Hi, I'd like us to add a folding racing quadcopter frame kit to the catalogue. School clubs and small hobby shops keep asking for a racer that a pupil can carry in a bag and unfold in seconds. We'd sell about 2,000 a year as a middle-priced product: not a throwaway, but no luxury either. Design it as a complete craft around the parts that clubs already own: 2205 motors (28.6 mm base, M3 holes on 16 and 19 mm circles, threads 3 mm deep), a 36 mm flight board with M3 holes 30.5 mm apart and a micro USB socket at its side, a 19 mm wide flight camera, and an 11.1 V pack of 64 x 34 x 23 mm with an XT60 plug.

It's a 295, so 295 mm between diagonally opposite motors, with 6 inch propellers at least 40 mm apart. Each motor pulls up to 8 N, with 0.075 N m of torque at 18 A. Folded, without propellers or action camera and with the leads tucked in, it has to fit a case of 350 x 140 x 70 mm. Keep it under 600 g with the pack, before propellers. It also carries a 100 g action camera, and motor buzz mustn't spoil the picture. The flight camera should tilt by hand from level to 40 degrees.

The arms must open and fold without tools or loose bits, stay open at full throttle, and stay folded when someone picks the craft up. It flies in sports halls and over dry grass, and it will crash. Clubs should be able to open it up without a soldering iron, reach the USB socket without opening it at all, and add propeller guards later. Keen racers will swap our structural parts for their own carbon ones, which conduct, so nothing live may rely on our parts being insulators.

---

**Getting 295 mm into a 140 mm case**

A rigid frame is out at once. With 295 mm on the diagonal, the motors stand about 210 mm apart side to side, and their bases add 29 mm. The arms must fold.

The front arms swing back along the body. If the rear arms swung forward, their motors would want the same place beside it. Set side by side, the motors would make the craft about 165 mm wide. So the rear arms point aft, and length pays for it. The front pivots stand at 31 mm from the centreline and y = -79 (y counts aft), the rear ones at 24 mm and y = 74, each 82 mm from its rotor. Open, the front arms point 16 degrees forward of abeam and the rear ones 22 degrees aft. The rotors then stand at (±110, -102) and (±100, 105), a diagonal of 294 mm. The closest propellers are the rear pair: 200 - 152 = 48 mm apart.

**An arm, and what it loads**

Thrust gives 8 N x 82 mm = 0.66 N m at the pivot. I use a 12 mm tube with a 10 mm bore, section modulus 88 mm³. A flat bar of the same area, 12 x 2.9 mm, has 17 mm³ and would leave the motor wires outside. At the pivot the tube has a 2 mm hole through top and bottom. That leaves about 68 mm³, so 656 / 68 = 10 MPa, or about 30 at the hole's edge. Phenolic laminate tube bears some 80 under a single load.

The tube runs between two plates. A glass-filled nylon collar on it has a 4.8 mm trunnion above and below, in acetal bushes. The bushes' middles are 20.5 mm apart, so if they take the whole moment each sees 32 N. The gap between power board and upper plate is 20 mm. Half of it holds the collar to 7.8 mm, an O-ring squeezed to 1.2 and a bush flange of 1. The electronics fit too: 7 mm posts, a 1.6 mm flight board, a 3 mm pad and a 4 mm receiver make 15.6.

**Staying open, staying folded**

The O-rings drag on the bush flanges, by my estimate 55 N mm per arm against about 30 from the arm's own weight. That keeps a folded arm still, but it is less than the motor's 75 N mm, so friction can't hold an open arm. A lock pin would, but pins get lost. I choose a sprung acetal C, 16 mm from the pivot. The tube snaps in sideways against its back. The lower jaw's lip stands 1.4 mm above the tube's underside, with 0.7 mm of preload. I estimate release at 5.5 N on the motor: 5.5 x 82 = 0.45 N m, six times the motor's reaction. There is no positive lock, so a hard knock folds the arm. I accept that on a craft that will crash. But a front propeller, still turning, can then cut into the pack. That need is missed: the tray needs stiff side guards, which cost some grams. Their thickness and fixing have to be worked out and tried against a turning propeller. Room is short, for a folded motor stands less than 9 mm from the pack's side, and the straps and the balance plug share that gap.

If the latch takes all the thrust, its upper jaw is pushed up with 8 x 82 / 16 = 41 N. That jaw therefore lies against the upper plate, and its screw only locates it.

Folded, a front mount's lug stops on the side wall and a rear tube on the edge of the lamp board. The second is a weak spot. That edge is about 17.5 mm from the pivot, so a 10 N squeeze at the motor becomes 47 N on a board held by soldered joints. Its tabs have some 0.5 mm of play in their slots, so the joints take it first. The slots must fit closer, so that the tabs bear it; how close has to be worked out.

**Plates and the live board between them**

Upper plate, lower plate, camera deck and battery tray are routed from 1.5 mm laminate, the upper plate from glass-epoxy and the others from phenolic. At 2,000 a year that needs no tool, and it lets racers copy the outlines. Inside corners take a 1 mm radius or more; only the 1.8 mm slots need a finer cutter.

The upper plate's wings have least in hand. Beside the bush about 13 mm of width is left. If this plate alone took the 0.66 N m, the stress would be 656 / (13 x 1.5² / 6) = 135 MPa, more than phenolic laminate bears. The trunnions and the lower plate and power board, tied in by the latch posts, share it, but phenolic would still have little or no margin at full thrust. The upper plate is therefore glass-epoxy laminate, which bears about 340 MPa, 2.5 times the 135, and weighs 9 g more. That sum leaves out fatigue and the notch at the bush's hexagonal hole; both have to be worked out before release. How the plates share the load must be tested first.

The power board lies on the lower plate and feeds the four speed controllers. Since that plate may one day be carbon, a 0.25 mm polyester film separates them, die cut in one stroke. All parts sit on the board's top side.

**Power and wires**

At 2300 KV a motor gives 4.15 mN m per ampere, so 0.075 N m takes 18 A, within a 20 A controller. Four take 72 A. The 1.1 Ah, 75C pack gives 82 A, and the XT60 pair is good for 100 A at peak. The motor path has no fuse, as is usual on racers. A short after a crash could thus set dry grass alight; this stays open until a way to cut it off is worked out.

Three 1.6 mm phase wires drop through a spout in the mount into the tube, pass beside the pivot pin and leave through a soft sleeve. The rear ones loop along the wall, with slack for the swing. The aerials stand out of the tail, where carbon plates wouldn't shield them.

Apart from the cameras and the pack, nothing electric hangs on the upper plate. The XT60 passes an 11 x 17 mm hatch and the servo plugs a 3.2 mm slot. The camera unplugs at the open nose.

**Cameras and pack**

The deck sits on four silicone bobbins, 36 mm apart across and 76 mm along, with the action camera near their middle. Behind that camera a cord, flat braided twine of 2.5 x 1 mm, is wound round the deck's middle web and looped through the upper plate; 3 mm of slack there leaves the bobbins free. The flight camera hangs below it in a nylon bracket. Wave washers keep the friction, so a finger tilts it from 28 degrees down to 45 up. The pack lies on a tray 3 mm above the upper plate, so that its straps pass underneath.

**Moulded pieces**

Most mouldings are used four or eight times: 8,000 each of latches, collars and mounts a year, and 16,000 bushes. That pays for small moulds. Collars and mounts are PA6-GF30 for stiffness, latches and bushes acetal for spring and sliding, walls, bracket and damper plugs PA6. The bobbins are pressed silicone. Standoffs, screws and the electronics other than the power and lamp boards are bought.

**Putting it together**

The power board is populated first, with its bushes, controllers and lamp board. It goes on the film and lower plate; flight board, standoffs, walls and latches follow. Each arm is built up on the bench, set into the lower bushes and soldered. The upper plate drops on with its bushes, tray and dampers, and with the deck's cord threaded through it. The camera deck slides in from the front, is buttoned on, plugged and tied, and the pack is strapped on last.

The motor screws face the tube, so changing a motor means taking off the upper plate, unsoldering its phases, loosening one clamp screw and sliding the mount off.

**Check against the brief**

Four things that this text asks for, the pack's side guards, a hold for the loose leads, closer slots for the lamp board and a way to cut off a short, are not in the model below; all hold up its release.

- Diagonal 295 mm: met, 294. Propeller gap 40 mm: met, 48.
- Case 350 x 140 x 70 mm: met, about 305 x 112 x 61 with the arms on their stops and the leads tucked in.
- Under 600 g: about 510 g estimated without the side guards, the leads' hold and the cut-off, to be weighed with them.
- 8 N per motor: the tube bears it once, at 30 MPa of 80; its fatigue, and the upper plate's notch and fatigue, have to be worked out; the load path as a whole, above all the plates, to be tested.
- Open at 0.075 N m: to be tested; I estimate that the latch holds 0.45. Folded hold: to be tested too.
- No tools or loose bits: met for the arms. The propellers go on after unfolding. Unfolding in seconds: to be timed.
- 100 g camera: has its place and strap slots; steadiness of the picture to be tested.
- Tilt from level to 40 degrees: met, 45.
- Flight board, camera, motors and pack: they fit, with posts 30.5 mm apart, 19 mm between the bracket's cheeks, M3 x 5 screws through a 2 mm platform, and a 34 mm wide tray. USB: met with the front left arm open, a 12.5 x 10 mm window for a 10.6 x 8.5 mm plug; folded, that arm's motor mount stands in front of it.
- Opening without soldering: met. A new arm or motor still needs its three phases soldered.
- Guards: met, four screw holes under each mount.
- Conducting plates: met under the power board by the film. Elsewhere it rests on the leads' own insulation, so chafing is to be tested. How far the board's copper must stand back from the metal screws and standoffs has to be worked out too.
- Crashes and dry grass: not met while the pack lacks its side guards and nothing cuts off a short; the rest to be tested, also the bobbins' lower flanges, which have no plugs to keep them in the upper plate, and the slack cord that holds the deck if they let go, so that the camera can't fall on anyone.
- Middle price: not costed, which must be done before release.

One duty stays with the pilot: the loose leads at the tail must be tied down before flight, because a propeller turns there. A pupil may forget, so the craft itself must hold them all, the pack leads' slack too, clear of that propeller. That need is missed: where the leads lie, with the arms open and folded, and what holds them there have to be worked out.

design.py (build123d, millimetres) builds the pieces and their assembly, and ends with product, the parts list, where each made piece names the folder of its shop programs. Its other words: bodies: what moves as one, the first standing still; joins: how the copies of a body hold; joints: a tree, each at 0 in the pose drawn; holds_by: the pair that keeps a setting, or hand, or load; stops: copies that meet at the end of a range; followers: pushed along until they touch; cables: drawn only; order: each copy with the way it comes from, and how far; show: about six seconds of the product at work; in_place: wound, tied or threaded where it sits; limbs: a latch, tab or flap that bends as part of its piece; yearly: how many are made in a year; spec: the ratings, loads, sizes and flows of such a product; drives: what moves each axis; tools: tool points with their payload; balances: it walks, flies, swims or balances. Part 1 of 2:

FILE: design.py
"""Folding racing quadcopter, folded, without propellers. X to its left, Y aft, Z up."""
from math import acos, atan2, ceil, cos, degrees, hypot, radians, sin, tan

from build123d import *


# ---- Body stack
PLATE = 1.5
BOARD = 1.6
FILM = 0.25
GAP = 20  # between power board and upper plate
Z_LOWER = 2  # the lower plate stands on its screw heads
Z_FILM = Z_LOWER + PLATE
Z_BOARD = Z_FILM + FILM
Z_FLOOR = Z_BOARD + BOARD
Z_ARM = Z_FLOOR + GAP / 2
Z_UPPER = Z_FLOOR + GAP
Z_ROOF = Z_UPPER + PLATE
M2_HOLE, M25_HOLE, M3_HOLE = 2.2, 2.7, 3.2
PILOT = 1.6  # for 2 mm thread-forming screws
DRAFT = 0.6
FILM_HOLE = 3.2  # the least that a steel rule cuts
ROUTED = 1  # least inside radius of a routed plate

# ---- Arms; angles count from straight aft, outward
FRONT_PIVOT, REAR_PIVOT = (31, -79), (24, 74)
FRONT_OPEN, REAR_OPEN = 106, 68
ARM = 82  # pivot to rotor
STUB = 16  # tube behind the pivot
TUBE_D = 12
TUBE_BORE = 10
SOCKET_D = TUBE_D + 0.1
PIN_D, PIN_L, PIN_WALL = 2, 22, 0.2  # slotted spring pin
COLLAR_D, COLLAR_L = 16, 14
COLLAR_KEYWAY, COLLAR_KEY_X, KEY_PLAY = 3, -5.5, 0.1  # slot in the stub: width, centre of its round end
# A greased O-ring on each hub keeps a folded arm still: the pair drags about 55 N mm, and the arm's weight gives 30.
FRICTION_BORE, FRICTION_CORD, FRICTION_SQUEEZED = 8, 1.5, 1.2
SHOULDER_D, RING_HUB_D = 12.4, FRICTION_BORE + 0.2  # the ring lies on the one and is stretched over the other
SLEEVE_BORE, SLEEVE_L, SLEEVE_PROUD = 8, 8, 0.5  # guards the phases from the stub's edge
BUSH_HOLE_AF, BUSH_BORE = 7.4, 5
BUSH_AF = BUSH_HOLE_AF + 0.08  # pressed into its plate
BUSH_FLANGE_D, BUSH_FLANGE = 12, 1
TRUNNION_D = BUSH_BORE - 0.2  # the reamed bore closes as the bush is pressed in, and then leaves 0.1 of play
END_PLAY, LEAD_IN, EDGE = 0.2, 0.5, 0.3
TRUNNION_END = GAP / 2 + PLATE - END_PLAY / 2
RING_SEAT = GAP / 2 - BUSH_FLANGE - FRICTION_SQUEEZED

# ---- Latch: it draws the arm home over the last 6 degrees and lets go at about 0.45 N m, 5.5 N at the motor; a rotor's reaction is 0.075 N m at most
LATCH_REACH = 16  # from the pivot
LATCH_POST, LATCH_BAR = 9.5, 7.5  # its screws, before and behind the tube
LATCH_W, LATCH_WEB = 7, 3
LATCH_POST_D = 6
LATCH_BAR_ENDS = (-4, 10)
LATCH_PILOTS = (6, 4.2)  # depths in the post's top and foot
LATCH_PEG, LATCH_PEG_D, LATCH_PEG_L = 5.7, 1.5, 1.3  # clocks it in the power board
JAW_CENTRE, JAW_R = (-1, 0.1), 8  # the lower jaw's back lies off the tube's centre, which tapers it for an even strain, 2.3% as the tube passes
JAW_SLIT, JAW_SLIT_END = 1.1, 16  # frees the jaw from the post, up to so many degrees above the tube's centre
LIP, LIP_ROUND = 1.4, 0.3  # latched, the lip stands so far above the tube's underside, on a flank of 40 degrees
PRELOAD = 0.7  # free, it stands so much higher
JAW_TIP, JAW_RAMP, JAW_KEEL = 6.5, 30, -65  # its tip, its lead-in, the angle at which its back runs out straight
JAW_ROOM = 0.15  # under the upper jaw, which bears the thrust but doesn't rub

# ---- Motor mount, about the crossing of tube and rotor axes
MOUNT_TOP, PLATFORM, PLATFORM_D = 9.2, 2, 28
RING_OUT, RING_IN, RING_D = 14.3, 8, 15.8
RIB_IN = 9.8
RIM_D, RIM = 14.6, 1  # stands out round the tube
LUG, LUG_D, LUG_TOP, LUG_BOTTOM = (11, 12.4), 4.8, 4, -4
LUG_STEP_D, LUG_STEP = 3.6, 1.5
LUG_HOLE_DEPTH = 6  # for a propeller guard's screws
EAR_W, SLIT = 6.8, 1.2
CLAMP_X, CLAMP_Z = -11.1, -11
SHAFT_ROOM = 8  # for the motor's shaft end
SPOUT_X, SPOUT_BORE, SPOUT_END = 7.6, 3.9, 3.6  # leads the phases into the tube, and is the mount's key and stop
MOUNT_KEYWAY, KEY_END = 6, 12  # its slot in the tube's tip, and its outer end
TUBE_END = ARM + 14

# ---- Motor 2205; the base has the standard 16 x 19 cross of M3 holes
BELL_D, BELL_WALL, BELL_RIM, BELL_TOP, BELL_CAP = 27.9, 1, 4.9, 16.7, 2.2
BELL_SEAM = 13.4  # between cap and magnet ring
SEAT_D, SEAT_Z, STUD_D, STUD, STUD_THREAD = 8, 17.2, 5, 13, 7.5  # standard M5 propeller shaft
VENTS, VENT_W, VENT_FROM = 5, 7, 4.6
BASE_D, BASE_FLANGE, BASE_FLOOR, BASE_WALL_D, BASE_H = 28.6, 1.6, 3, 27.4, 4.4
MOTOR_HOLES = [(r * cos(radians(a)), r * sin(radians(a))) for r, a in ((8, 45), (9.5, 135), (8, 225), (9.5, 315))]
STATOR_D, STATOR_H, STATOR_Z, TEETH, MAGNETS = 22, 5, 6.6, 12, 14
SHAFT_D, BEARING_D, BEARING_W, HUB_D, HUB_H = 3, 8, 4, 9.6, 13.3

# ---- Side walls and posts
WALL_X, WALL, WALL_L = 24, 1.6, 110
WALL_SCREW_X, WALL_SCREWS_Y, BOSS_D = 21.5, (-52.5, -22.5, 22.5, 52.5), 4.6
WALL_VENT_D, WALL_VENTS_Y, WALL_VENT_ROWS = 4, (30, 37.5, 45), 7.6
WALL_PANEL, WALL_RECESS, WALL_SEAM_Y, WALL_SEAM = (42, 13, 1), 0.2, 49.5, 0.8
WALL_PILOT = 7.2
WIRE_GATE = 6.4  # through the last boss, for the rear phases
USB_Y, USB_WINDOW = 8, (12.5, 10, 1.5)  # on the socket's axis, for a standard micro USB plug of 10.6 x 8.5
STANDOFF_D, STANDOFF_EDGE = 5, 0.3
STANDOFF_THREAD, STANDOFF_PITCH, STANDOFF_TAPPED = 2.5, 0.45, 8  # M2.5 in both ends
STANDOFFS = [(22, -110), (22, -66), (10.5, 79)]

# ---- Upper and lower plate
WAIST, LOWER_WAIST, TAIL_X = 24.5, 22.5, 17.5
WING_HALF, WING_EAR, WING_TIP = 10.6, 11.9, 19.5
WING_SHIFT = -1  # the wing is centred on the latch, not on the tube
TAIL_Y, LOWER_TAIL_Y = 115, 100
TAIL_SLOT_L, LEAD_SLOT_Y, LAMP_Y = 20, 86.5, 92.5
TAB_SLOT = BOARD + 0.2
LEAD_SLOT = 3.2  # passes a servo plug
VENT_AF, VENT_PAIR = 10, (10, -76)  # hexagonal vents
HATCH, HATCH_CORNER, HATCH_Y = (11, 17), 1.5, 72  # passes the XT60
GROMMET_WALL, GROMMET_LIP = 0.6, 1

# ---- Camera deck
DAMPER_X, DAMPERS_Y = 18, (-119, -43)
DAMPER_GAP, DAMPER_HOLE, DAMPER_BORE, DAMPER_BULB, DAMPER_WALL = 8.5, 6.5, 4, 11, 1.3
DAMPER_HEAD_D, DAMPER_FOOT_D, DAMPER_FLANGE = 10.4, 8.5, 1
PLUG_D, PLUG_H = 9.6, 1.3
PLUG_STEM, PLUG_BARB_D, PLUG_BARB = 4.1, 5, 1.3
Z_DECK = Z_ROOF + DAMPER_GAP
DECK_SCREW = (6.3, -122.5)
DECK_HEXAGONS = [(-100.5, 10), (-76.5, 10), (-59, 11)]  # place, across flats
DECK_HEXAGON_X = 8
CORD_HOLE, CORD_W, CORD, CORD_SLACK = (3.1, -59), 2.5, 1, 3  # flat twine, close round the deck's web, keeps the deck on the craft if the bobbins let go
CAMERA_Y, CAMERA_Z, CAMERA_W = -119, Z_FLOOR + 12.5, 19  # micro camera, M2 at both sides
CAMERA_FRONT, CAMERA_BACK, LENS_REACH, LENS_D = 7, 5, 14, 14
CAMERA_TILT, CAMERA_DOWN, CAMERA_UP = 25, -28, 45  # as set; the lens meets the power board, and the bracket
WEB_END, WEB_WINDOW = -103.5, (2.7, -112, 2, 7)  # the bracket's aft edge; place and size of its two windows
CHEEK, WEB, BRACKET_BOSS = 1.8, 1.6, 4.8
TILT_WASHER, TILT_TAPPED = 0.5, 4.5  # a wave washer keeps the tilt's friction
HEAD_LAMP = (16.5, -113)
HEAD_LAMP_D, HEAD_LAMP_L, HEAD_LAMP_Z = 8, 10.5, 6.5
HEAD_LAMP_LAND, HEAD_LAMP_TOE = (1.6, 5.5), 1.5  # its lands reach so far out behind the foot, for the iron

# ---- Battery
PACK_W, PACK_L, PACK_H, PACK_Y = 34, 64, 23, -1.5
PACK_WRAP = (30, 18, 8.5)  # the opening that the shrink film leaves at each end
TRAY_Y = 2.5  # the tray takes packs up to 72 long
SPACER_D, SPACER_H, PAD = 5, 3, 3
TRAY_SCREW = (19.4, 34)  # beside the pack, not under it
Z_TRAY = Z_ROOF + SPACER_H
Z_PACK = Z_TRAY + PLATE + PAD
PAD_W, PAD_L, PAD_CORNER = 33, 72, 3
STRAP_W, STRAP, STRAPS_Y = 17, 1.4, (-13.5, 19)
BUCKLE_Z, BUCKLE_H, BUCKLE_WIRE = 47, 10, 2
BALANCE_AT, BALANCE_PLUG, BALANCE_PITCH = (-20.2, 3, 40), (4.1, 12.3, 7.5), 2.5  # standard JST XH, four contacts
XT60_AT, XT60_PITCH, XT60_HALF = (50, 86, 35), 7.2, 11
BOOT_D, BOOT_L = 5, 4  # shrink sleeves on the pack's solder cups

# ---- Electronics
STACK, STACK_POST, FLIGHT_BOARD = 30.5, 7, 36  # standard 30.5 mm M3 board stack
STACK_AF, STACK_STUD, STACK_TAPPED, STACK_NUT = 5.5, 6, 5.5, 4
Z_FLIGHT = Z_FLOOR + STACK_POST
Z_CHIPS = Z_FLIGHT + BOARD
ESC_AT, ESC_W, ESC_L, ESC_H, TAPE = (9, 32.5), 12.5, 23, 5, 1
Z_ESC_TOP = Z_FLOOR + TAPE + ESC_H
ESC_PADS_X, ESC_PADS_Y = (4.2, 9.4), 9  # plus, minus; the leads lie flat on their lands
BATTERY_PAD, LEAD_TIE = (3.2, 51), (4.5, 61)  # the pack lead's lands, and the holes of the tie that takes its pull
CAMERA_SOCKET, VIDEO_SOCKET, FLIGHT_SOCKET, SOCKET_H = (-15.5, -105), (15.5, -105), (0, -47.5), 4.3  # standard JST SH
RECEIVER, RECEIVER_PAD = (17, 26, 4), 3  # on the flight controller
TRANSMITTER, TRANSMITTER_Y = (24, 20, 5), -97  # on the power board, in the air that enters the nose
LAMP_W, LAMP_TAB, LAMP_RELIEF = 37, 18, 0.6
LAMP_JOINT_X, LAMP_LAND = 9, (6, 2.4)  # two soldered corner joints on each face feed the lamp board and hold it as the rear arms' stop
LAMP_BARRELS = [(-1.8, 0), (1.8, 0)]  # plated holes that anchor each land
SMA_Z, SMA_D, SMA_PITCH, SMA_HOLE, SMA_AF, SMA_L, SMA_NUT = 5.2, 6.35, 0.706, 6.5, 8, 11, 1.6  # standard SMA, 1/4-36
SMA_TAIL, SMA_MATED, WHIP_D, WHIP_L = 7, 4, 6, 38
AERIAL_AT, AERIAL_D, AERIAL_STEM, AERIAL_L = (14.5, 3.2), 2.5, 14, 31  # the last is a quarter wave at 2.4 GHz
AERIAL_SPLAY, AERIAL_DROOP = 45, 8
AERIAL_GRIP, AERIAL_BARB = 0.15, 0.5  # its soft stem is squeezed in the hole, and catches behind it
SERVO_PLUG = (7.9, 2.6, 14)  # three contacts at 2.54 mm
SERVO_PLUGS = [((56, 61, 27), (0.05, -0.55, -0.83)), ((66, 61, 25), (0.42, -0.42, -0.8))]  # lead end, direction
FLAG = ((38, 65, 44), (0.4, -0.55, -0.73))  # on the pack's red lead: place, direction
PHASE_D, MAIN_D, SIGNAL_D, THIN_D, COAX_D = 1.6, 3.4, 1, 1.4, 1.1  # 20 AWG, 14 AWG, servo wire, two to four thin cores, aerial lead
TIE_W, TIE = 2.5, 1  # cable tie

SIDES = (1, -1)  # left, right
ABOVE = (Align.CENTER, Align.CENTER, Align.MIN)
BELOW = (Align.CENTER, Align.CENTER, Align.MAX)


def both(points):
    """The points on the left, and their mirror images on the right."""
    return [(side * x, y) for x, y in points for side in SIDES]


def on_wing(pivot, angle, across, reach):
    """A point of a left wing: reach along the latched tube, across it toward the latch's mouth."""
    a = radians(angle)
    return (pivot[0] + reach * sin(a) - across * cos(a), pivot[1] + reach * cos(a) + across * sin(a))


def touching(offset, point):
    """The angle from aft at which an arm's line passes a point (from the pivot) with that much room."""
    return degrees(atan2(*point) + radians(90) - acos(offset / hypot(*point)))


WINGS = [(FRONT_PIVOT, FRONT_OPEN), (REAR_PIVOT, REAR_OPEN)]
PIVOTS = both([FRONT_PIVOT, REAR_PIVOT])
LATCH_POSTS = both([on_wing(*wing, -LATCH_POST, LATCH_REACH) for wing in WINGS])
LATCH_BARS = both([on_wing(*wing, LATCH_BAR, LATCH_REACH) for wing in WINGS])
LATCH_PEGS = both([on_wing(*wing, -LATCH_PEG, LATCH_REACH) for wing in WINGS])
WALL_SCREWS = both([(WALL_SCREW_X, y) for y in WALL_SCREWS_Y])
DAMPERS = both([(DAMPER_X, y) for y in DAMPERS_Y])
TRAY_SCREWS = both([(TRAY_SCREW[0], TRAY_Y + end * TRAY_SCREW[1]) for end in (-1, 1)])
STACK_HOLES = both([(STACK / 2, end * STACK / 2) for end in (-1, 1)])
ESCS = both([(ESC_AT[0], end * ESC_AT[1]) for end in (-1, 1)])
# Folded, a front mount's lug meets the side wall, and a rear tube the lamp board's edge.
FRONT_FOLDED = touching(WALL_X - WALL_RECESS + LUG_D / 2 - FRONT_PIVOT[0], (LUG[1], ARM - LUG[0]))
REAR_FOLDED = touching(TUBE_D / 2, (LAMP_W / 2 - REAR_PIVOT[0], LAMP_Y - BOARD / 2 - REAR_PIVOT[1]))
ARMS = [  # name, side, pivot, folded, as it stands, open, turn of the bell
    ("front left", 1, FRONT_PIVOT, FRONT_FOLDED, 7, FRONT_OPEN, 6),
    ("front right", -1, FRONT_PIVOT, FRONT_FOLDED, 12, FRONT_OPEN, 24),
    ("rear left", 1, REAR_PIVOT, REAR_FOLDED, 13.5, REAR_OPEN, 4),
    ("rear right", -1, REAR_PIVOT, REAR_FOLDED, 8, REAR_OPEN, 4),
]



def rounded(corners):
    """A face through (x, y, radius) corners."""
    points, runs = [Vector(x, y) for x, y, _ in corners], []
    for k, (here, (_, _, radius)) in enumerate(zip(points, corners)):
        back, on = (points[k - 1] - here).normalized(), (points[(k + 1) % len(points)] - here).normalized()
        half = acos(back.dot(on)) / 2
        crest = here + (back + on).normalized() * radius * (1 / sin(half) - 1)
        runs.append((here + back * radius / tan(half), crest, here + on * radius / tan(half)))
    edges = [Edge.make_line(runs[k - 1][2], run[0]) for k, run in enumerate(runs) if (runs[k - 1][2] - run[0]).length > 1e-6]
    edges += [Edge.make_three_point_arc(*run) for run, corner in zip(runs, corners) if corner[2]]
    face = Face(Wire(edges))
    return Sketch([face if face.normal_at().Z > 0 else -face])


def mirrored(left):
    """All corners, from those of the left half, nose to tail."""
    return left + [(-x, y, r) for x, y, r in reversed(left)]


def symmetric(left):
    return rounded(mirrored(left))


def hexagon(across_flats, rotation=0):
    with BuildSketch() as face:
        RegularPolygon(across_flats / 2, 6, major_radius=False, rotation=rotation)
        fillet(face.vertices(), ROUTED)  # the router's corner
    return face.sketch


def wing(pivot, angle, front_root, aft_root, root_radius=1.2, notched=False):
    """Corners of a wing, with an ear round each latch screw, or notched at the post's."""
    ear = [(WING_HALF, 10.5, 2), (WING_EAR, 13.5, 2), (WING_EAR, 17.4, 2), (WING_EAR - 2.2, WING_TIP, 2)]
    side, foot = LATCH_POST + WING_SHIFT - FILM_HOLE / 2, LATCH_REACH - FILM_HOLE / 2
    post = [(WING_HALF, foot, 1), (side, foot, 1), (side, WING_TIP, 1)] if notched else ear
    corners = [(-WING_HALF, front_root, root_radius), *[(-u, r, f) for u, r, f in post], *reversed(ear), (WING_HALF, aft_root, root_radius)]
    return [(*on_wing(pivot, angle, u + WING_SHIFT, r), f) for u, r, f in corners]


def lower_outline():
    """Lower plate and power board share it; the waist stands back behind the walls, between the screws."""
    ears = [corner for y in WALL_SCREWS_Y[1:3] for corner in ((LOWER_WAIST, y - 5, 2), (WAIST, y - 2, 2), (WAIST, y + 2, 2), (LOWER_WAIST, y + 5, 2))]
    return symmetric([(13.5, -133.5, 2), (25, -127.5, 2), *wing(*WINGS[0], -2.8, -2, 3), (WAIST, -60, 2), (WAIST, -50.5, 2), (LOWER_WAIST, -47.5, 2),
                      *ears, (LOWER_WAIST, 47.5, 2), (WAIST, 50.5, 2), (WAIST, 59, 4), *wing(*WINGS[1], 1, -2.9, 3), (TAIL_X, LOWER_TAIL_Y, 3)])


def film_corners():
    """The lower plate's outline, notched round the screws that stand near its edge."""
    half, floor = FILM_HOLE / 2, WALL_SCREW_X - FILM_HOLE / 2
    notches = [corner for y in WALL_SCREWS_Y for corner in ((LOWER_WAIST, y - half, 1), (floor, y - half, 1), (floor, y + half, 1), (LOWER_WAIST, y + half, 1))]
    return mirrored([(13.5, -133.5, 2), (25, -127.5, 2), *wing(*WINGS[0], -2.8, -2, 3, True), (WAIST, -60, 2), *notches,
                     (WAIST, 59, 4), *wing(*WINGS[1], 1, -2.9, 3, True), (TAIL_X, LOWER_TAIL_Y, 3)])


LOWER_HOLES = [(M2_HOLE, LATCH_POSTS + WALL_SCREWS), (M25_HOLE, both(STANDOFFS)), (M3_HOLE, STACK_HOLES + both([LEAD_TIE]))]
BOARD_HOLES = [*LOWER_HOLES, (LATCH_PEG_D + 0.1, LATCH_PEGS)]
FILM_HOLES = both(STANDOFFS + [LEAD_TIE]) + STACK_HOLES
LAMP_HOLES = [(SMA_HOLE, [(0, GAP / 2 - SMA_Z)]), (AERIAL_D, both([(AERIAL_AT[0], GAP / 2 - AERIAL_AT[1])]))]


def make_lower_plate():
    with BuildPart() as plate:
        with BuildSketch():
            add(lower_outline())
            for d, places in LOWER_HOLES:
                with Locations(*places):
                    Circle(d / 2, mode=Mode.SUBTRACT)
        extrude(amount=PLATE)
    return plate.part


def make_insulator():
    """Covers all the copper of the power board's underside, on which nothing stands out"""
    with BuildPart() as film:
        with BuildSketch():
            add(rounded(film_corners()))
            with Locations(*FILM_HOLES):
                Circle(FILM_HOLE / 2, mode=Mode.SUBTRACT)
        extrude(amount=FILM)
    return film.part


def make_power_board():
    with BuildPart() as board:
        with BuildSketch():
            add(lower_outline())
            with Locations(*PIVOTS):
                add(hexagon(BUSH_HOLE_AF), mode=Mode.SUBTRACT)
            with Locations((0, LAMP_Y)):
                SlotOverall(TAIL_SLOT_L, TAB_SLOT, mode=Mode.SUBTRACT)
            for d, places in BOARD_HOLES:
                with Locations(*places):
                    Circle(d / 2, mode=Mode.SUBTRACT)
        extrude(amount=BOARD)
    return board.part


def make_upper_plate():
    fork = [(15, -101, 2), (15, -112, 1.2), (12.2, -114, 1.2), (12.2, -128.5, 1)]  # the camera hangs through it
    nose = [(23.5, -128.5, 2), (27, -125.5, 2), (27.7, -122, 2), (30.5, -118, 3)]
    with BuildPart() as plate:
        with BuildSketch():
            add(symmetric([*fork, *nose, *wing(*WINGS[0], 3.8, -2), (WAIST, -60, 2), (WAIST, 59, 4), *wing(*WINGS[1], 1, -2.9), (TAIL_X, TAIL_Y, 2.5)]))
            with Locations(*PIVOTS):
                add(hexagon(BUSH_HOLE_AF), mode=Mode.SUBTRACT)
            with Locations((0, -91.5), (0, -38), *both([VENT_PAIR])):
                add(hexagon(VENT_AF, 90), mode=Mode.SUBTRACT)
            with Locations((0, HATCH_Y)):
                RectangleRounded(*HATCH, HATCH_CORNER, mode=Mode.SUBTRACT)
            for y, width in ((LEAD_SLOT_Y, LEAD_SLOT), (LAMP_Y, TAB_SLOT), (98, 2.5), (105.5, 4.5)):
                with Locations((0, y)):
                    SlotOverall(TAIL_SLOT_L, width, mode=Mode.SUBTRACT)
            with Locations(*both([(14, 91), (14, 105)])):
                SlotOverall(10, TAB_SLOT, rotation=90, mode=Mode.SUBTRACT)  # for cable ties
            holes = [(M2_HOLE, LATCH_POSTS + LATCH_BARS + WALL_SCREWS), (M25_HOLE, TRAY_SCREWS + both(STANDOFFS + [(14, 64)])),
                     (M3_HOLE, both([(17.5, -84.5), CORD_HOLE])), (DAMPER_HOLE, DAMPERS)]
            for d, places in holes:
                with Locations(*places):
                    Circle(d / 2, mode=Mode.SUBTRACT)
        extrude(amount=PLATE)
    return plate.part


def make_camera_deck():
    with BuildPart() as deck:
        with BuildSketch():
            add(symmetric([(11, -133, 2), (24, -126, 2), (24, -102.5, 3), (20.5, -97, 3), (20.5, -62.5, 3), (24, -56, 3), (24, -37, 5.5), (14.5, -37, 3), (4.5, -48, 1.2)]))
            for y, across_flats in DECK_HEXAGONS:
                with Locations(*both([(DECK_HEXAGON_X, y)])):
                    add(hexagon(across_flats, 90), mode=Mode.SUBTRACT)
            with Locations((0, -114), (0, -88.5)):
                SlotOverall(16, 2.5, mode=Mode.SUBTRACT)
            with Locations(*both([(17.2, -87.5)])):
                SlotOverall(21.5, 2, rotation=90, mode=Mode.SUBTRACT)  # for an action camera's 20 mm strap
            for d, places in ((4.5, [(0, -67.5)]), (M2_HOLE, both([DECK_SCREW])), (DAMPER_HOLE, DAMPERS)):
                with Locations(*places):
                    Circle(d / 2, mode=Mode.SUBTRACT)
        extrude(amount=PLATE)
    return deck.part


def make_battery_tray():
    x, y = TRAY_SCREW
    ear = [(x + 3.2, y + 3.2, 3), (x + 3.2, y - 2.5, 2), (PACK_W / 2, y - 7, 2)]
    with BuildPart() as tray:
        with BuildSketch():
            add(symmetric([*[(u, -v, r) for u, v, r in ear], *reversed(ear)]))
            with GridLocations(1, 19, 1, 3):
                add(hexagon(13), mode=Mode.SUBTRACT)
            with GridLocations(2 * x, 2 * y, 2, 2):
                Circle(M25_HOLE / 2, mode=Mode.SUBTRACT)
        extrude(amount=PLATE)
    return tray.part


def make_battery_pad():
    with BuildPart() as pad:
        with BuildSketch():
            RectangleRounded(PAD_W, PAD_L, PAD_CORNER)
        extrude(amount=PAD)
    return pad.part


def make_lamp_board():
    """Lies flat; its tabs stand in the upper plate and in the power board."""
    tab = [(LAMP_TAB / 2, GAP / 2 + PLATE, 0.5), (LAMP_TAB / 2, GAP / 2 - LAMP_RELIEF, 0.55), (LAMP_TAB / 2 + 1.3, GAP / 2 - LAMP_RELIEF, 0.55),
           (LAMP_TAB / 2 + 1.3, GAP / 2, 0), (LAMP_W / 2, GAP / 2, 1.5)]  # with a relief at its root
    with BuildPart() as board:
        with BuildSketch():
            add(symmetric([*[(x, -y, r) for x, y, r in tab], *reversed(tab)]))
            for d, places in LAMP_HOLES:
                with Locations(*places):
                    Circle(d / 2, mode=Mode.SUBTRACT)
        extrude(amount=BOARD)
    return board.part


# ---- Fold joint

KEYWAYS = [(COLLAR_KEYWAY, COLLAR_KEY_X, -1), (MOUNT_KEYWAY, ARM + SPOUT_X, 1)]  # width, centre of the round end, the way that it opens


def make_arm_tube():
    """Along +x from the pivot."""
    with BuildPart() as tube:
        with BuildSketch(Plane.YZ.offset(-STUB)):
            Circle(TUBE_D / 2)
            Circle(TUBE_BORE / 2, mode=Mode.SUBTRACT)
        extrude(amount=STUB + TUBE_END)
        Hole(PIN_D / 2)
        with BuildSketch():
            for width, centre, way in KEYWAYS:
                with Locations((centre + way * STUB / 2, 0)):
                    SlotCenterToCenter(STUB, width)
        extrude(amount=TUBE_D, mode=Mode.SUBTRACT)
    return tube.part


def make_pivot_collar():
    """Its key runs into the stub's slot and stops where the pin's holes are in line."""
    hub, key = GAP / 2 - BUSH_FLANGE - END_PLAY / 2, COLLAR_KEYWAY - KEY_PLAY
    with BuildPart() as collar:
        with BuildSketch():
            Circle(SHOULDER_D / 2)
        extrude(amount=RING_SEAT, both=True, taper=DRAFT)
        Cylinder(COLLAR_D / 2, COLLAR_L, rotation=(0, 90, 0))
        with Locations((0, 0, RING_SEAT)):
            Cylinder(COLLAR_D, COLLAR_D, align=ABOVE, mode=Mode.SUBTRACT)
            Cylinder(RING_HUB_D / 2, hub - RING_SEAT, align=ABOVE)
            chamfer(collar.edges().group_by(Axis.Z)[-1], EDGE)
            Cylinder(TRUNNION_D / 2, TRUNNION_END - RING_SEAT, align=ABOVE)
        chamfer(collar.edges().group_by(Axis.Z)[-1], LEAD_IN)
        with Locations((0, 0, TRUNNION_END)):
            CounterSinkHole(PIN_D / 2, PIN_D / 2 + EDGE, counter_sink_angle=60)  # the spring pin is squeezed down to it
        split(bisect_by=Plane.XY)
        mirror(about=Plane.XY)
        Cylinder(SOCKET_D / 2, COLLAR_L, rotation=(0, 90, 0), mode=Mode.SUBTRACT)
        chamfer(collar.edges().filter_by(GeomType.CIRCLE).filter_by(lambda e: abs(e.radius - SOCKET_D / 2) < 0.01), 0.4)
        with BuildSketch(Plane.XY.offset(TUBE_BORE / 2 + KEY_PLAY)):
            add(rounded([(-COLLAR_L / 2, -key / 2, 0), *[(COLLAR_KEY_X + COLLAR_KEYWAY / 2, side * key / 2, key / 2) for side in (-1, 1)], (-COLLAR_L / 2, key / 2, 0)]))
        extrude(amount=(COLLAR_D - TUBE_D) / 2)
    return collar.part


def make_friction_ring():
    with BuildPart() as ring:
        Torus((FRICTION_BORE + FRICTION_CORD) / 2, FRICTION_CORD / 2)
    return ring.part


def make_stub_sleeve():
    """Along +x, squeezed into the tube's bore."""
    with BuildPart() as sleeve:
        with BuildSketch(Plane.YZ):
            Circle(TUBE_BORE / 2 + 0.2)
            Circle(SLEEVE_BORE / 2, mode=Mode.SUBTRACT)
        extrude(amount=SLEEVE_L)
    return sleeve.part


def make_pivot_bush(bore=BUSH_BORE):
    """The flange lies under z = 0, the hexagon is pressed into a plate."""
    with BuildPart() as bush:
        extrude(hexagon(BUSH_AF), amount=PLATE)
        chamfer(bush.edges().group_by(Axis.Z)[-1], EDGE)
        Cylinder(BUSH_FLANGE_D / 2, BUSH_FLANGE, align=BELOW)
        Hole(bore / 2)
        chamfer(bush.edges().group_by(Axis.Z)[0].sort_by(SortBy.RADIUS)[0], LEAD_IN)
    return bush.part


def pilot(depth):
    """A cored hole for a thread-forming screw, from z = 0 down."""
    return Solid.make_cone(PILOT / 2 + 0.05, PILOT / 2 + 0.05 - depth * tan(radians(DRAFT)), depth, Plane(origin=(0, 0, 0), z_dir=(0, 0, -1)))


def latch_pilots():
    """In the post's top, the upper jaw and the post's foot."""
    return [Pos(-LATCH_POST, 0, GAP / 2) * pilot(LATCH_PILOTS[0]), Pos(LATCH_BAR, 0, GAP / 2) * pilot(GAP / 2),
            Location((-LATCH_POST, 0, -GAP / 2), (180, 0, 0)) * pilot(LATCH_PILOTS[1])]


def make_latch():
    """The latched tube lies along y through the origin, and comes in from +x. The lower jaw is drawn free."""
    bore, top, seat = TUBE_D / 2, GAP / 2, TUBE_D / 2 + 0.02
    crest = (bore * sin(acos(1 - LIP / bore)), LIP + PRELOAD - bore)
    tip = (JAW_TIP, crest[1] - (JAW_TIP - crest[0]) * tan(radians(JAW_RAMP)))
    crown, heel, keel = [Vector(JAW_CENTRE) + Vector(JAW_R, 0).rotate(Axis.Z, angle) for angle in (90, 180, JAW_KEEL)]
    bar = [(LATCH_BAR_ENDS[0], LATCH_W / 2, 0), (LATCH_BAR_ENDS[1] / 2, LATCH_W / 2, 0), (LATCH_BAR_ENDS[1], LATCH_WEB / 2, 1.7)]
    with BuildPart() as latch:
        with Locations((-LATCH_POST, 0)):
            Cylinder(LATCH_POST_D / 2, GAP)
        with BuildSketch(Plane.XZ):
            Polygon((-LATCH_POST, 0), (-seat - 1, 0), (LATCH_BAR_ENDS[0], bore), (LATCH_BAR_ENDS[0], top), (-LATCH_POST, top), align=None)  # web
            with Locations((-LATCH_POST, -top)):
                Rectangle(LATCH_POST - LATCH_PEG + LATCH_PEG_D, 1, align=Align.MIN)  # foot
        extrude(amount=LATCH_WEB / 2, both=True)
        with Locations((-LATCH_PEG, 0, -top)):
            Cylinder(LATCH_PEG_D / 2, LATCH_PEG_L, align=BELOW)
        chamfer(latch.edges().group_by(Axis.Z)[0], EDGE)
        with BuildSketch(Plane.XZ):
            with BuildLine(mode=Mode.PRIVATE) as slit:
                CenterArc(JAW_CENTRE, JAW_R + JAW_SLIT / 2, 180 - JAW_SLIT_END, JAW_SLIT_END + 60)
            SlotArc(slit.edge(), JAW_SLIT)
        extrude(amount=LATCH_W, both=True, mode=Mode.SUBTRACT)
        with BuildSketch(Plane.XZ) as jaw:
            with BuildLine():
                ThreePointArc((0, bore + JAW_ROOM), (-seat, 0), (0, -seat))
                TangentArc((0, -seat), crest, tangent=(1, 0))
                Polyline(crest, tip, (JAW_TIP, tip[1] - 1), keel)
                ThreePointArc(keel, heel, crown)
                Polyline(crown, (bore / 2, bore + LEAD_IN), (0, bore + JAW_ROOM))
            make_face()
            fillet(jaw.vertices().sort_by_distance(crest)[0], LIP_ROUND)
        extrude(amount=LATCH_W / 2, both=True)
        with BuildSketch(Plane.XY.offset(top)):
            add(rounded([*[(x, -y, r) for x, y, r in bar], *reversed(bar)]))  # upper jaw
        extrude(amount=bore + LEAD_IN - top)
        add(latch_pilots(), mode=Mode.SUBTRACT)
    return latch.part


def make_standoff():
    with BuildPart() as standoff:
        Cylinder(STANDOFF_D / 2, GAP, align=ABOVE)
        chamfer(standoff.edges().filter_by(GeomType.CIRCLE), STANDOFF_EDGE)
        with Locations((0, 0, 0), (0, 0, GAP)):
            Cylinder(STANDOFF_THREAD / 2, 2 * STANDOFF_TAPPED, mode=Mode.SUBTRACT)
    return standoff.part


def wire_gate():
    """The room through the last boss."""
    with BuildPart() as gate:
        with BuildSketch(Plane.XY.offset(WALL)):
            with Locations((WALL_SCREWS_Y[-1], 0)):
                Rectangle(2 * BOSS_D, WIRE_GATE)
        extrude(amount=BOSS_D, taper=-DRAFT)
    return gate.part


def wall_pilots(side):
    """From one long edge to the middle, but for the last, which ends just inside the wire gate."""
    return [Location((y, side * GAP / 2, WALL_X - WALL_SCREW_X), (-90 * side, 0, 0)) * pilot(WALL_PILOT if y == WALL_SCREWS_Y[-1] else GAP / 2) for y in WALL_SCREWS_Y]


def make_side_wall():
    """Lies on its outer face: x aft, z inward; the right wall is the left one upside down."""
    inset = WALL_X - WALL_SCREW_X
    with BuildPart() as wall:
        with BuildSketch(Plane.XZ):
            Rectangle(WALL_L - 2 * inset, WALL, align=(Align.CENTER, Align.MIN))
            with Locations(*[(y, inset) for y in WALL_SCREWS_Y[1:3]]):
                Circle(BOSS_D / 2)
                Trapezoid(BOSS_D + 0.1, inset - WALL / 2, 88.3, align=(Align.CENTER, Align.MAX))
            with Locations(*both([(WALL_L / 2 - inset, inset)])):
                Circle(inset)  # the end bosses round the wall off
            for side in SIDES:
                Polygon(*[(side * (WALL_L / 2 - back), z) for back, z in ((inset, inset), (2 * inset, inset), (2 * inset + 0.1, 0), (inset, 0))[::side]], align=None)
        extrude(amount=GAP / 2, both=True)
        add(wire_gate(), mode=Mode.SUBTRACT)
        add(wall_pilots(1) + wall_pilots(-1), mode=Mode.SUBTRACT)
        with Locations(*both([(y, row * WALL_VENT_ROWS / 2) for y in WALL_VENTS_Y for row in (-1, 1)])):
            Hole(WALL_VENT_D / 2)
        with BuildSketch():
            RectangleRounded(*WALL_PANEL)
            with Locations(*both([(WALL_SEAM_Y, 0)])):
                Rectangle(WALL_SEAM, GAP)
        extrude(amount=WALL_RECESS, mode=Mode.SUBTRACT)
        with BuildSketch():
            with Locations((USB_Y, 0)):
                RectangleRounded(*USB_WINDOW)
        extrude(amount=WALL, mode=Mode.SUBTRACT)
    return wall.part


# ---- Rotor joint

def mount_ribs(height, taper):
    """Both ribs with their lugs, drawn from the lugs' top."""
    rib = [(RING_IN, EAR_W / 2 + 0.2), (RIB_IN, 5.4), (RIB_IN, LUG[1]), (LUG[0] + 2.2, LUG[1] + 0.4), (RING_OUT, 7.5)]
    with BuildPart() as ribs:
        with BuildSketch(Plane.XY.offset(LUG_TOP)):
            Polygon(*[(x, -y) for x, y in rib], *reversed(rib), align=None)
        extrude(amount=height, taper=taper)
        for side in SIDES:
            with BuildSketch(Plane.XY.offset(LUG_TOP)):
                with Locations((LUG[0], side * LUG[1])):
                    Circle(LUG_D / 2)
            extrude(amount=height, taper=taper)
        mirror(about=Plane.YZ)
    return ribs.part


def mount_neck():
    """The room under the platform, down to the lugs' top."""
    with BuildPart() as neck:
        with BuildSketch(Plane.XY.offset(LUG_TOP)):
            Circle(PLATFORM_D / 2 + 0.15)
        with BuildSketch(Plane.XY.offset(MOUNT_TOP - PLATFORM)):
            Circle(PLATFORM_D / 2)
        loft()
    return neck.part


def spout_bore():
    with BuildPart() as bore:
        with Locations((SPOUT_X, 0, SPOUT_END)):
            Cone(SPOUT_BORE / 2, SPOUT_BORE / 2 + 0.1, MOUNT_TOP - SPOUT_END, align=ABOVE)
    return bore.part


def make_motor_mount():
    """Two rings under a round platform. The inner one is slit, and its clamp ears are a foot; the outer one carries the key."""
    lean, key = tan(radians(DRAFT)) * (Z_ARM + CLAMP_Z), MOUNT_KEYWAY - KEY_PLAY
    with BuildPart() as front_view:
        with BuildSketch(Plane.YZ):
            Circle(RING_D / 2)
            with Locations((0, (LUG_TOP + LUG_BOTTOM) / 2)):
                Rectangle(2 * (LUG[1] + LUG_D), LUG_TOP - LUG_BOTTOM)
        extrude(amount=PLATFORM_D, both=True)
        with BuildSketch(Plane.YZ):
            add(rounded([(-EAR_W / 2 + lean, -Z_ARM, 1), (EAR_W / 2 - lean, -Z_ARM, 1), (EAR_W / 2 + lean, 2 * CLAMP_Z + Z_ARM, 0), (-EAR_W / 2 - lean, 2 * CLAMP_Z + Z_ARM, 0)]))
        extrude(amount=-PLATFORM_D)
    rings = mount_ribs(-Z_ARM - LUG_TOP, DRAFT) & front_view.part
    crowns = mount_ribs(RING_D / 2, DRAFT) & front_view.part
    shoulders = Pos(0, 0, LUG_TOP) * Box(2 * (RIB_IN + 1.3), 2 * (LUG[1] - LUG_D / 2 + 0.3), MOUNT_TOP, align=ABOVE)  # keep the necks' edges blunt
    necks = mount_ribs(MOUNT_TOP - PLATFORM - LUG_TOP, 0) & (mount_neck() + shoulders)
    with BuildPart() as mount:
        with BuildSketch(Plane.XY.offset(MOUNT_TOP)):
            Circle(PLATFORM_D / 2)
            Circle(SHAFT_ROOM / 2, mode=Mode.SUBTRACT)
            with Locations(*MOTOR_HOLES):
                Circle(M3_HOLE / 2, mode=Mode.SUBTRACT)
        extrude(amount=-PLATFORM)
        add([necks, crowns, rings])
        with BuildSketch(Plane.YZ.offset(CLAMP_X)):
            Circle(RIM_D / 2)
        extrude(amount=-RING_OUT - RIM - CLAMP_X)
        with Locations((0, 0, LUG_BOTTOM)), GridLocations(2 * LUG[0], 2 * LUG[1], 2, 2):
            Cylinder(LUG_STEP_D / 2, LUG_STEP, align=BELOW)
        Cylinder(SOCKET_D / 2, 2 * PLATFORM_D, rotation=(0, 90, 0), mode=Mode.SUBTRACT)
        with BuildSketch(Plane.YZ):
            Trapezoid(SLIT + 0.3, Z_ARM + 1, 90 - DRAFT, align=(Align.CENTER, Align.MAX))
        extrude(amount=-PLATFORM_D, mode=Mode.SUBTRACT)
        with Locations(Location((LEAD_IN - RING_OUT - RIM, 0, 0), (0, -90, 0))):
            Cone(SOCKET_D / 2, SOCKET_D / 2 + LEAD_IN, LEAD_IN, align=ABOVE, mode=Mode.SUBTRACT)
        with BuildSketch(Plane.XY.offset(SPOUT_END)):
            add(rounded([(KEY_END, -key / 2, 0), (KEY_END, key / 2, 0), *[(SPOUT_X - MOUNT_KEYWAY / 2, side * key / 2, key / 2) for side in SIDES]]))
        extrude(amount=MOUNT_TOP - PLATFORM - SPOUT_END)
        add(spout_bore(), mode=Mode.SUBTRACT)
        with Locations((CLAMP_X, 0, CLAMP_Z)):
            Cylinder(M2_HOLE / 2, 2 * EAR_W, rotation=(90, 0, 0), mode=Mode.SUBTRACT)
        with Locations((0, 0, LUG_BOTTOM - LUG_STEP)), GridLocations(2 * LUG[0], 2 * LUG[1], 2, 2):
            Cylinder(PILOT / 2, LUG_HOLE_DEPTH, align=ABOVE, mode=Mode.SUBTRACT)
    return mount.part


def make_motor_base():
    with BuildPart() as base:
        Cylinder(BASE_D / 2, BASE_FLANGE, align=ABOVE)
        Cylinder(BASE_WALL_D / 2, BASE_H, align=ABOVE)
        with Locations((0, 0, BASE_FLOOR)):
            Cylinder(BASE_WALL_D / 2 - 1.2, BASE_H, align=ABOVE, mode=Mode.SUBTRACT)
        with Locations((0, 0, BASE_FLANGE)), PolarLocations(BASE_D / 2, 4):
            Box(12, 6.5, BASE_H, align=ABOVE, mode=Mode.SUBTRACT)  # air windows
        with PolarLocations(SPOUT_X, 4):
            Hole(2.3, 2 * BASE_H)  # the leads leave by the outer one
        Cylinder(HUB_D / 2, HUB_H, align=ABOVE)
        Hole(BEARING_D / 2 - 0.8)
        with Locations((0, 0, 0), (0, 0, HUB_H - BEARING_W)):
            Cylinder(BEARING_D / 2, BEARING_W, align=ABOVE, mode=Mode.SUBTRACT)
        with Locations(*MOTOR_HOLES):
            Hole(1.5, 2 * BASE_H)
    return base.part


def make_motor_bearing():
    with BuildPart() as bearing:
        Cylinder(BEARING_D / 2, BEARING_W, align=ABOVE)
        Hole(SHAFT_D / 2 + 0.02)
        for z in (0, BEARING_W - 0.2):
            with BuildSketch(Plane.XY.offset(z)):
                Circle(3.4)
                Circle(2.1, mode=Mode.SUBTRACT)
            extrude(amount=0.2, mode=Mode.SUBTRACT)  # shields
    return bearing.part


def make_motor_stator():
    with BuildPart() as stator:
        with BuildSketch(Plane.XY.offset(STATOR_Z)):
            Circle(STATOR_D / 2)
            Circle(STATOR_D / 2 - 0.8, mode=Mode.SUBTRACT)
            with PolarLocations(STATOR_D / 2, TEETH, 180 / TEETH):
                Rectangle(3, 1.3, mode=Mode.SUBTRACT)
            with PolarLocations(8, TEETH):
                Rectangle(5.2, 1.7)
            Circle(HUB_D / 2 + 1.2)
            Circle(HUB_D / 2, mode=Mode.SUBTRACT)
        extrude(amount=STATOR_H)
    return stator.part


def make_motor_windings():
    with BuildPart() as coils:
        for tooth in range(TEETH):
            with BuildSketch(Plane.YZ.rotated((0, 0, tooth * 360 / TEETH)).offset(HUB_D / 2 + 1.3)):
                with Locations((0, STATOR_Z + STATOR_H / 2)):
                    RectangleRounded(3.9, STATOR_H + 3.8, 1.7)
                    Rectangle(1.7, STATOR_H, mode=Mode.SUBTRACT)
            extrude(amount=3.8)
    return coils.part


def make_motor_magnets():
    with BuildPart() as ring:
        with BuildSketch(Plane.XY.offset(STATOR_Z - 0.5)):
            Circle(BELL_D / 2 - BELL_WALL)
            Circle(STATOR_D / 2 + 0.25, mode=Mode.SUBTRACT)
            with PolarLocations(STATOR_D / 2 + 0.6, MAGNETS):
                Rectangle(2, 0.9, mode=Mode.SUBTRACT)
        extrude(amount=STATOR_H + 1)
    return ring.part


def make_motor_bell():
    under = BELL_TOP - BELL_CAP
    with BuildPart() as bell:
        with BuildSketch(Plane.XZ):
            Polygon((0, -1.4), (SHAFT_D / 2, -1.4), (SHAFT_D / 2, -0.55), (1.15, -0.55), (1.15, -0.05), (SHAFT_D / 2, -0.05), (SHAFT_D / 2, HUB_H + 0.05), (2.1, HUB_H + 0.05), (2.1, under),
                    (BELL_D / 2 - BELL_WALL, under), (BELL_D / 2 - BELL_WALL, BELL_RIM), (BELL_D / 2, BELL_RIM), (BELL_D / 2, BELL_TOP - 1), (BELL_D / 2 - 0.5, BELL_TOP - 0.5),
                    (SEAT_D / 2, BELL_TOP), (SEAT_D / 2, SEAT_Z), (STUD_D / 2, SEAT_Z), (STUD_D / 2, SEAT_Z + STUD - 0.5), (STUD_D / 2 - 0.5, SEAT_Z + STUD),
                    (1, SEAT_Z + STUD), (0, SEAT_Z + STUD - 1), align=None)
            with Locations((BELL_D / 2, BELL_SEAM)):
                Rectangle(0.4, 0.3, mode=Mode.SUBTRACT)
            with Locations((STUD_D / 2, SEAT_Z + STUD - STUD_THREAD)):
                Rectangle(0.8, 1, mode=Mode.SUBTRACT)  # the thread's relief
        revolve(axis=Axis.Z)
        with BuildSketch(Plane.XY.offset(under - 0.2)):
            with PolarLocations(VENT_FROM + VENT_W, VENTS):
                SlotOverall(2 * VENT_W, VENT_W)
        extrude(amount=2 * BELL_CAP, mode=Mode.SUBTRACT)
    return bell.part


def make_motor_circlip():
    with BuildPart() as clip:
        with BuildSketch(Plane.XY.offset(-0.55)):
            Circle(2.8)
            Circle(1.15, mode=Mode.SUBTRACT)
            Polygon((0, 0), (3, -2.6), (3, 2.6), align=None, mode=Mode.SUBTRACT)
        extrude(amount=0.5)
    return clip.part


# ---- Damped deck

def damper_hollow():
    """The bobbin's inside, from the upper plate's top face."""
    r, low, high = DAMPER_BORE / 2, -PLATE - DAMPER_FLANGE, DAMPER_GAP + PLATE + DAMPER_FLANGE
    with BuildPart() as hollow:
        with BuildSketch(Plane.XZ):
            with BuildLine():
                Polyline((r, DAMPER_WALL), (r, low), (0, low), (0, high), (r, high), (r, DAMPER_GAP - DAMPER_WALL))
                ThreePointArc((r, DAMPER_WALL), (DAMPER_BULB / 2 - DAMPER_WALL, DAMPER_GAP / 2), (r, DAMPER_GAP - DAMPER_WALL))
            make_face()
        revolve(axis=Axis.Z)
    return hollow.part


def make_damper():
    """As on any gimbal bobbin, each flange is folded and drawn through its hole with a loop of thread."""
    neck, seat, top = DAMPER_HOLE / 2, DAMPER_FOOT_D / 2, DAMPER_GAP + PLATE
    with BuildPart() as damper:
        with BuildSketch(Plane.XZ):
            with BuildLine():
                Polyline((seat, 0), (neck, 0), (neck, -PLATE), (seat, -PLATE), (seat - 0.6, -PLATE - DAMPER_FLANGE), (0, -PLATE - DAMPER_FLANGE), (0, top + DAMPER_FLANGE),
                         (DAMPER_HEAD_D / 2 - 0.4, top + DAMPER_FLANGE), (DAMPER_HEAD_D / 2, top), (neck, top), (neck, DAMPER_GAP), (seat, DAMPER_GAP))
                ThreePointArc((seat, 0), (DAMPER_BULB / 2, DAMPER_GAP / 2), (seat, DAMPER_GAP))
            make_face()
        revolve(axis=Axis.Z)
        add(damper_hollow(), mode=Mode.SUBTRACT)
    return damper.part


def make_damper_plug():
    """Its stem swells the bobbin's neck, so that the deck can't pull off; its barb catches inside the bulb."""
    with BuildPart() as plug:
        Cylinder(PLUG_D / 2, PLUG_H, align=ABOVE)
        fillet(plug.edges().group_by(Axis.Z)[-1], 0.7)
        Cylinder(DAMPER_BORE / 2 + 0.12, PLUG_STEM, align=BELOW)
        with Locations((0, 0, -PLUG_STEM - PLUG_BARB)):
            Cone(DAMPER_BORE / 2 - 0.2, PLUG_BARB_D / 2, PLUG_BARB, align=ABOVE)
            Cone(1, 0.9, PLUG_STEM + PLUG_BARB - 0.2, align=ABOVE, mode=Mode.SUBTRACT)
    return plug.part


def make_deck_cord():
    """Round the deck's middle web, and slack under the upper plate; z = 0 is that plate's underside."""
    half, high = CORD_HOLE[0] - CORD / 2, Z_DECK + PLATE - Z_UPPER
    with BuildPart() as cord:
        with BuildSketch(Plane.XZ):
            add(symmetric([(half + CORD, -CORD_SLACK - CORD, 0.5 + CORD), (half + CORD, high + CORD, 0.5 + CORD)]))
            add(symmetric([(half, -CORD_SLACK, 0.5), (half, high, 0)]), mode=Mode.SUBTRACT)
            with Locations((0, high - PLATE)):
                Rectangle(2 * half + CORD, CORD, align=(Align.CENTER, Align.MAX))  # the ends cross under the web
        extrude(amount=CORD_W / 2, both=True)
        with Locations((0, 0, high)):
            Box(4, 3.5, 2.5, align=ABOVE)  # knot
    return cord.part


def make_camera_bracket():
    """Hangs under z = 0, the deck's underside; the camera's pivot lies at y = 0."""
    drop, inner, front = Z_DECK - CAMERA_Z, CAMERA_W / 2, DECK_SCREW[1] - CAMERA_Y
    lean = tan(radians(DRAFT))
    with BuildPart() as bracket:
        with BuildSketch():
            add(symmetric([(inner + CHEEK + 0.3, front - 3, 1.5), (inner + CHEEK + 0.3, WEB_END - CAMERA_Y, 2)]))
            with Locations(*both([(WEB_WINDOW[0], WEB_WINDOW[1] - CAMERA_Y)])):
                SlotOverall(WEB_WINDOW[3], WEB_WINDOW[2], rotation=90, mode=Mode.SUBTRACT)
        extrude(amount=-WEB)
        with BuildSketch(Plane.XY.offset(-WEB)):
            with Locations(*both([(DECK_SCREW[0], front)])):
                Circle(BOSS_D / 2)
        extrude(amount=WEB - BRACKET_BOSS, taper=DRAFT)
        with BuildPart(mode=Mode.PRIVATE) as cheek:
            with BuildSketch(Plane.YZ):
                add(rounded([(-4, -WEB, 0), (-3, -drop - 3, 2.5), (3, -drop - 3, 2.5), (7, -WEB, 0)]))
            extrude(amount=2 * inner)
            with BuildSketch(Plane.XZ):
                Polygon(*[(inner + CHEEK * outside + (2 * outside - 1) * (drop + z) * lean, z) for outside, z in ((0, 0), (0, -2 * drop), (1, -2 * drop), (1, 0))], align=None)
            extrude(amount=drop, both=True, mode=Mode.INTERSECT)
        add([cheek.part, cheek.part.mirror(Plane.YZ)])
        with Locations((0, 0, -drop)):
            Cylinder(M2_HOLE / 2, 2 * CAMERA_W, rotation=(0, 90, 0), mode=Mode.SUBTRACT)
        with Locations(*both([(DECK_SCREW[0], front)])):
            Hole(PILOT / 2)
    return bracket.part


def make_camera():
    """Looks along -y from its pivot."""
    with BuildPart() as camera:
        with BuildSketch(Plane.XZ.offset(-CAMERA_BACK)):
            RectangleRounded(CAMERA_W, CAMERA_W, 2)
        extrude(amount=CAMERA_BACK + CAMERA_FRONT)
        with BuildSketch(Plane.XZ):
            Circle(LENS_D / 2 - 1)  # M12 lens barrel
        extrude(amount=LENS_REACH - 1)
        with Locations(*both([(CAMERA_W / 2, 0)])):
            Cylinder(1, 2 * TILT_TAPPED, rotation=(0, 90, 0), mode=Mode.SUBTRACT)
    return camera.part


def make_camera_lens():
    with BuildPart() as lens:
        with BuildSketch(Plane.XZ.offset(LENS_REACH - 5)):
            Circle(LENS_D / 2)
        extrude(amount=5)
        fillet(lens.edges().group_by(Axis.Y)[0], 1.2)
        with BuildSketch(Plane.XZ):
            Circle(LENS_D / 2 - 1)
        extrude(amount=LENS_REACH - 1, mode=Mode.SUBTRACT)
    return lens.part


# ---- Bought electrics

def make_head_lamp():
    """An 8 mm LED on a right-angle foot; it looks along -y."""
    with BuildPart() as lamp:
        with BuildSketch(Plane.XZ):
            with Locations((0, HEAD_LAMP_Z)):
                Circle(HEAD_LAMP_D / 2)
        extrude(amount=HEAD_LAMP_L)
        fillet(lamp.edges().group_by(Axis.Y)[0], HEAD_LAMP_D / 2 - 1)
        Box(5, 5, 4, align=(Align.CENTER, Align.MAX, Align.MIN))
    return lamp.part


def make_wrapped(size, edge):
    """A board or pack in shrink film, standing on z = 0."""
    with BuildPart() as unit:
        Box(*size, align=ABOVE)
        fillet(unit.edges(), edge)
    return unit.part


def make_battery():
    with BuildPart() as pack:
        add(make_wrapped((PACK_W, PACK_L, PACK_H), 2.5))
        with BuildSketch(*[Plane((0, end * PACK_L / 2, PACK_H / 2), (1, 0, 0), (0, -end, 0)) for end in (-1, 1)]):
            RectangleRounded(*PACK_WRAP)
        extrude(amount=0.4, mode=Mode.SUBTRACT)
        with Locations(*[(side * PACK_W / 2, 0, cell * PACK_H / 3) for side in SIDES for cell in (1, 2)]):
            Box(0.6, PACK_L - 6, 0.6, mode=Mode.SUBTRACT)  # the film sinks in between the cells
    return pack.part


def make_tape(width, length, thickness=TAPE):
    with BuildPart() as tape:
        Box(width, length, thickness, align=ABOVE)
    return tape.part

def make_flight_board():
    with BuildPart() as board:
        with BuildSketch():
            RectangleRounded(FLIGHT_BOARD, FLIGHT_BOARD, 2.7)
            with Locations(*STACK_HOLES):
                Circle(M3_HOLE / 2, mode=Mode.SUBTRACT)
        extrude(amount=BOARD)
        parts = [((0, 0), (4, 4, 1)), ((-7.5, 2), (7, 7, 1.4)), ((6, 3), (4, 5, 1.2)), ((15.4, USB_Y), (5.2, 7.5, 2.6)),  # gyroscope, processor, memory, USB socket
                 ((0, 15.8), (12, 4.2, 2.9)), ((-15.8, 0), (4.2, 12, 2.9))]  # sockets
        for (x, y), size in parts:
            with Locations((x, y, BOARD)):
                Box(*size, align=ABOVE)
    return board.part


def make_stack_post():
    with BuildPart() as post:
        with BuildSketch():
            RegularPolygon(STACK_AF / 2, 6, major_radius=False)
        extrude(amount=STACK_POST)
        Cylinder(1.5, STACK_POST + STACK_STUD, align=ABOVE)
        chamfer(post.edges().group_by(Axis.Z)[-1], EDGE)
        Cylinder(1.5, STACK_TAPPED, align=ABOVE, mode=Mode.SUBTRACT)
    return post.part


def make_tray_spacer():
    with BuildPart() as spacer:
        Cylinder(SPACER_D / 2, SPACER_H, align=ABOVE)
        chamfer(spacer.edges().filter_by(GeomType.CIRCLE), 0.2)
        Hole(M25_HOLE / 2)
    return spacer.part


def make_buckle():
    """The strap's ring, in the strap's own coordinates."""
    with BuildPart() as buckle:
        with BuildSketch(Plane.YZ.offset(PACK_W / 2 + STRAP + 0.2)):
            with Locations((0, BUCKLE_Z - Z_TRAY)):
                RectangleRounded(STRAP_W + 2 * BUCKLE_WIRE, BUCKLE_H, 3)
                RectangleRounded(STRAP_W, BUCKLE_H - 2 * BUCKLE_WIRE, 1, mode=Mode.SUBTRACT)
        extrude(amount=BUCKLE_WIRE - 0.4)
        fillet(buckle.edges().group_by(Axis.X)[0] + buckle.edges().group_by(Axis.X)[-1], 0.6)
    return buckle.part


def make_strap():
    """A loop round tray and pack, from the tray's underside; it doubles back through its ring."""
    half, top = PACK_W / 2, Z_PACK + PACK_H - Z_TRAY
    outer, fold = half + STRAP, BUCKLE_Z - Z_TRAY
    with BuildPart() as strap:
        with BuildSketch(Plane.XZ):
            add(rounded([(-outer, -STRAP, STRAP), (outer + 1, -STRAP, 3), (outer + 2.6, fold - 2, 1), (outer + 0.6, fold - 1.5, 0), (outer + 0.6, fold + 1.5, 0), (outer + 2.6, fold + 2, 1),
                         (outer + 1.6, top + 2 * STRAP, 7), (0, top + 2 * STRAP + 0.6, 60), (-outer, top + STRAP + 0.6, 4.5)]))
            add(rounded([(-half, 0, 0), (half, 0, 0), (half, top, 2.5), (-half, top, 2.5)]), mode=Mode.SUBTRACT)
        extrude(amount=STRAP_W / 2, both=True)
        add(make_buckle(), mode=Mode.SUBTRACT)
    return strap.part


def xt60_section(grow):
    """Standard XT60 outline, 16 x 8, keyed by two cut corners."""
    w, h = 7.9 + grow, 4.05 + grow
    return rounded([(-w, -h + 2.6, 0), (-w + 2.6, -h, 0), (w, -h, 0.6), (w, h, 0.6), (-w + 2.6, h, 0), (-w, h - 2.6, 0)])


def make_xt60_plug():
    """On the craft's lead, toward -x: a shroud with two pins."""
    with BuildPart() as plug:
        extrude(Plane.YZ.offset(-XT60_HALF) * xt60_section(0), amount=XT60_HALF + 3.5, dir=(1, 0, 0))
        extrude(Plane.YZ.offset(-3.5) * xt60_section(-0.9), amount=7, dir=(1, 0, 0), mode=Mode.SUBTRACT)
        with Locations((-0.5, XT60_PITCH / 2), (-0.5, -XT60_PITCH / 2)):
            Cylinder(1.75, 6, rotation=(0, 90, 0))
    return plug.part


def make_xt60_socket():
    """On the pack's lead, toward +x."""
    with BuildPart() as socket:
        extrude(Plane.YZ.offset(3.5) * xt60_section(0), amount=XT60_HALF - 3.5, dir=(1, 0, 0))
        extrude(Plane.YZ.offset(-3.4) * xt60_section(-0.95), amount=6.9, dir=(1, 0, 0))
        with Locations((0, XT60_PITCH / 2), (0, -XT60_PITCH / 2)):
            Cylinder(1.75, 7, rotation=(0, 90, 0), mode=Mode.SUBTRACT)
    return socket.part


def make_lead_boot():
    with BuildPart() as boot:
        Cylinder(BOOT_D / 2, BOOT_L, align=ABOVE)
        fillet(boot.edges().group_by(Axis.Z)[-1], 0.5)
        Hole(MAIN_D / 2)
    return boot.part


def make_servo_plug():
    """The lead enters at z = 0."""
    with BuildPart() as plug:
        Box(*SERVO_PLUG, align=ABOVE)
        with Locations((0, 0, SERVO_PLUG[2])), GridLocations(2.54, 1, 3, 1):
            Box(1, 1, 10, mode=Mode.SUBTRACT)
        with Locations((0, SERVO_PLUG[1] / 2, 8.5)), GridLocations(2.54, 1, 3, 1):
            Box(1.5, 1, 2, mode=Mode.SUBTRACT)  # the contacts' catches
    return plug.part


def make_balance_plug():
    """For the charger. The lead enters at z = 0."""
    thick, _, length = BALANCE_PLUG
    with BuildPart() as plug:
        Box(*BALANCE_PLUG, align=BELOW)
        with Locations((-thick / 2, 0, -length)), GridLocations(1, 3 * BALANCE_PITCH, 1, 2):
            Box(1.4, 0.8, length - 1, align=ABOVE)  # keys
        with Locations((0, 0, -length)), GridLocations(1, BALANCE_PITCH, 1, 4):
            Box(1, 1, length, mode=Mode.SUBTRACT)
    return plug.part


def make_cable_tie():
    """Round the pack's two leads, the power board and the lower plate; z = 0 is the plate's underside."""
    half, high = MAIN_D + 0.1, Z_FLOOR - Z_LOWER + MAIN_D
    with BuildPart() as tie:
        with BuildSketch(Plane.XZ):
            add(symmetric([(half + TIE, -TIE, TIE), (half + TIE, high + TIE, MAIN_D / 2 + TIE)]))
            add(symmetric([(half, 0, 0), (half, high, MAIN_D / 2)]), mode=Mode.SUBTRACT)
        extrude(amount=TIE_W / 2, both=True)
        with Locations((0, 0, high)):
            Box(5, 4.7, 3.6, align=ABOVE)  # head
    return tie.part


def make_hatch_grommet():
    """Split, so that it goes on after the XT60 has passed; z = 0 is the plate's underside."""
    with BuildPart() as grommet:
        for grow, z, height in ((GROMMET_LIP, -GROMMET_WALL, GROMMET_WALL), (0, 0, PLATE), (GROMMET_LIP, PLATE, GROMMET_WALL)):
            with BuildSketch(Plane.XY.offset(z)):
                RectangleRounded(HATCH[0] + 2 * grow, HATCH[1] + 2 * grow, HATCH_CORNER + grow)
                RectangleRounded(HATCH[0] - 2 * GROMMET_WALL, HATCH[1] - 2 * GROMMET_WALL, HATCH_CORNER - GROMMET_WALL, mode=Mode.SUBTRACT)
            extrude(amount=height)
        with Locations((-HATCH[0] / 2, 0)):
            Box(HATCH[0] / 2, 0.2, 4 * PLATE, mode=Mode.SUBTRACT)
    return grommet.part


def make_aerial_socket():
    """Its flange lies under z = 0, against the lamp board."""
    with BuildPart() as socket:
        with BuildSketch():
            RegularPolygon(SMA_AF / 2, 6, major_radius=False)
        extrude(amount=-2)
        Cylinder(1.5, SMA_TAIL, align=BELOW)
        Cylinder(SMA_D / 2, SMA_L, align=ABOVE)
        chamfer(socket.edges().group_by(Axis.Z)[-1], EDGE)
    return socket.part
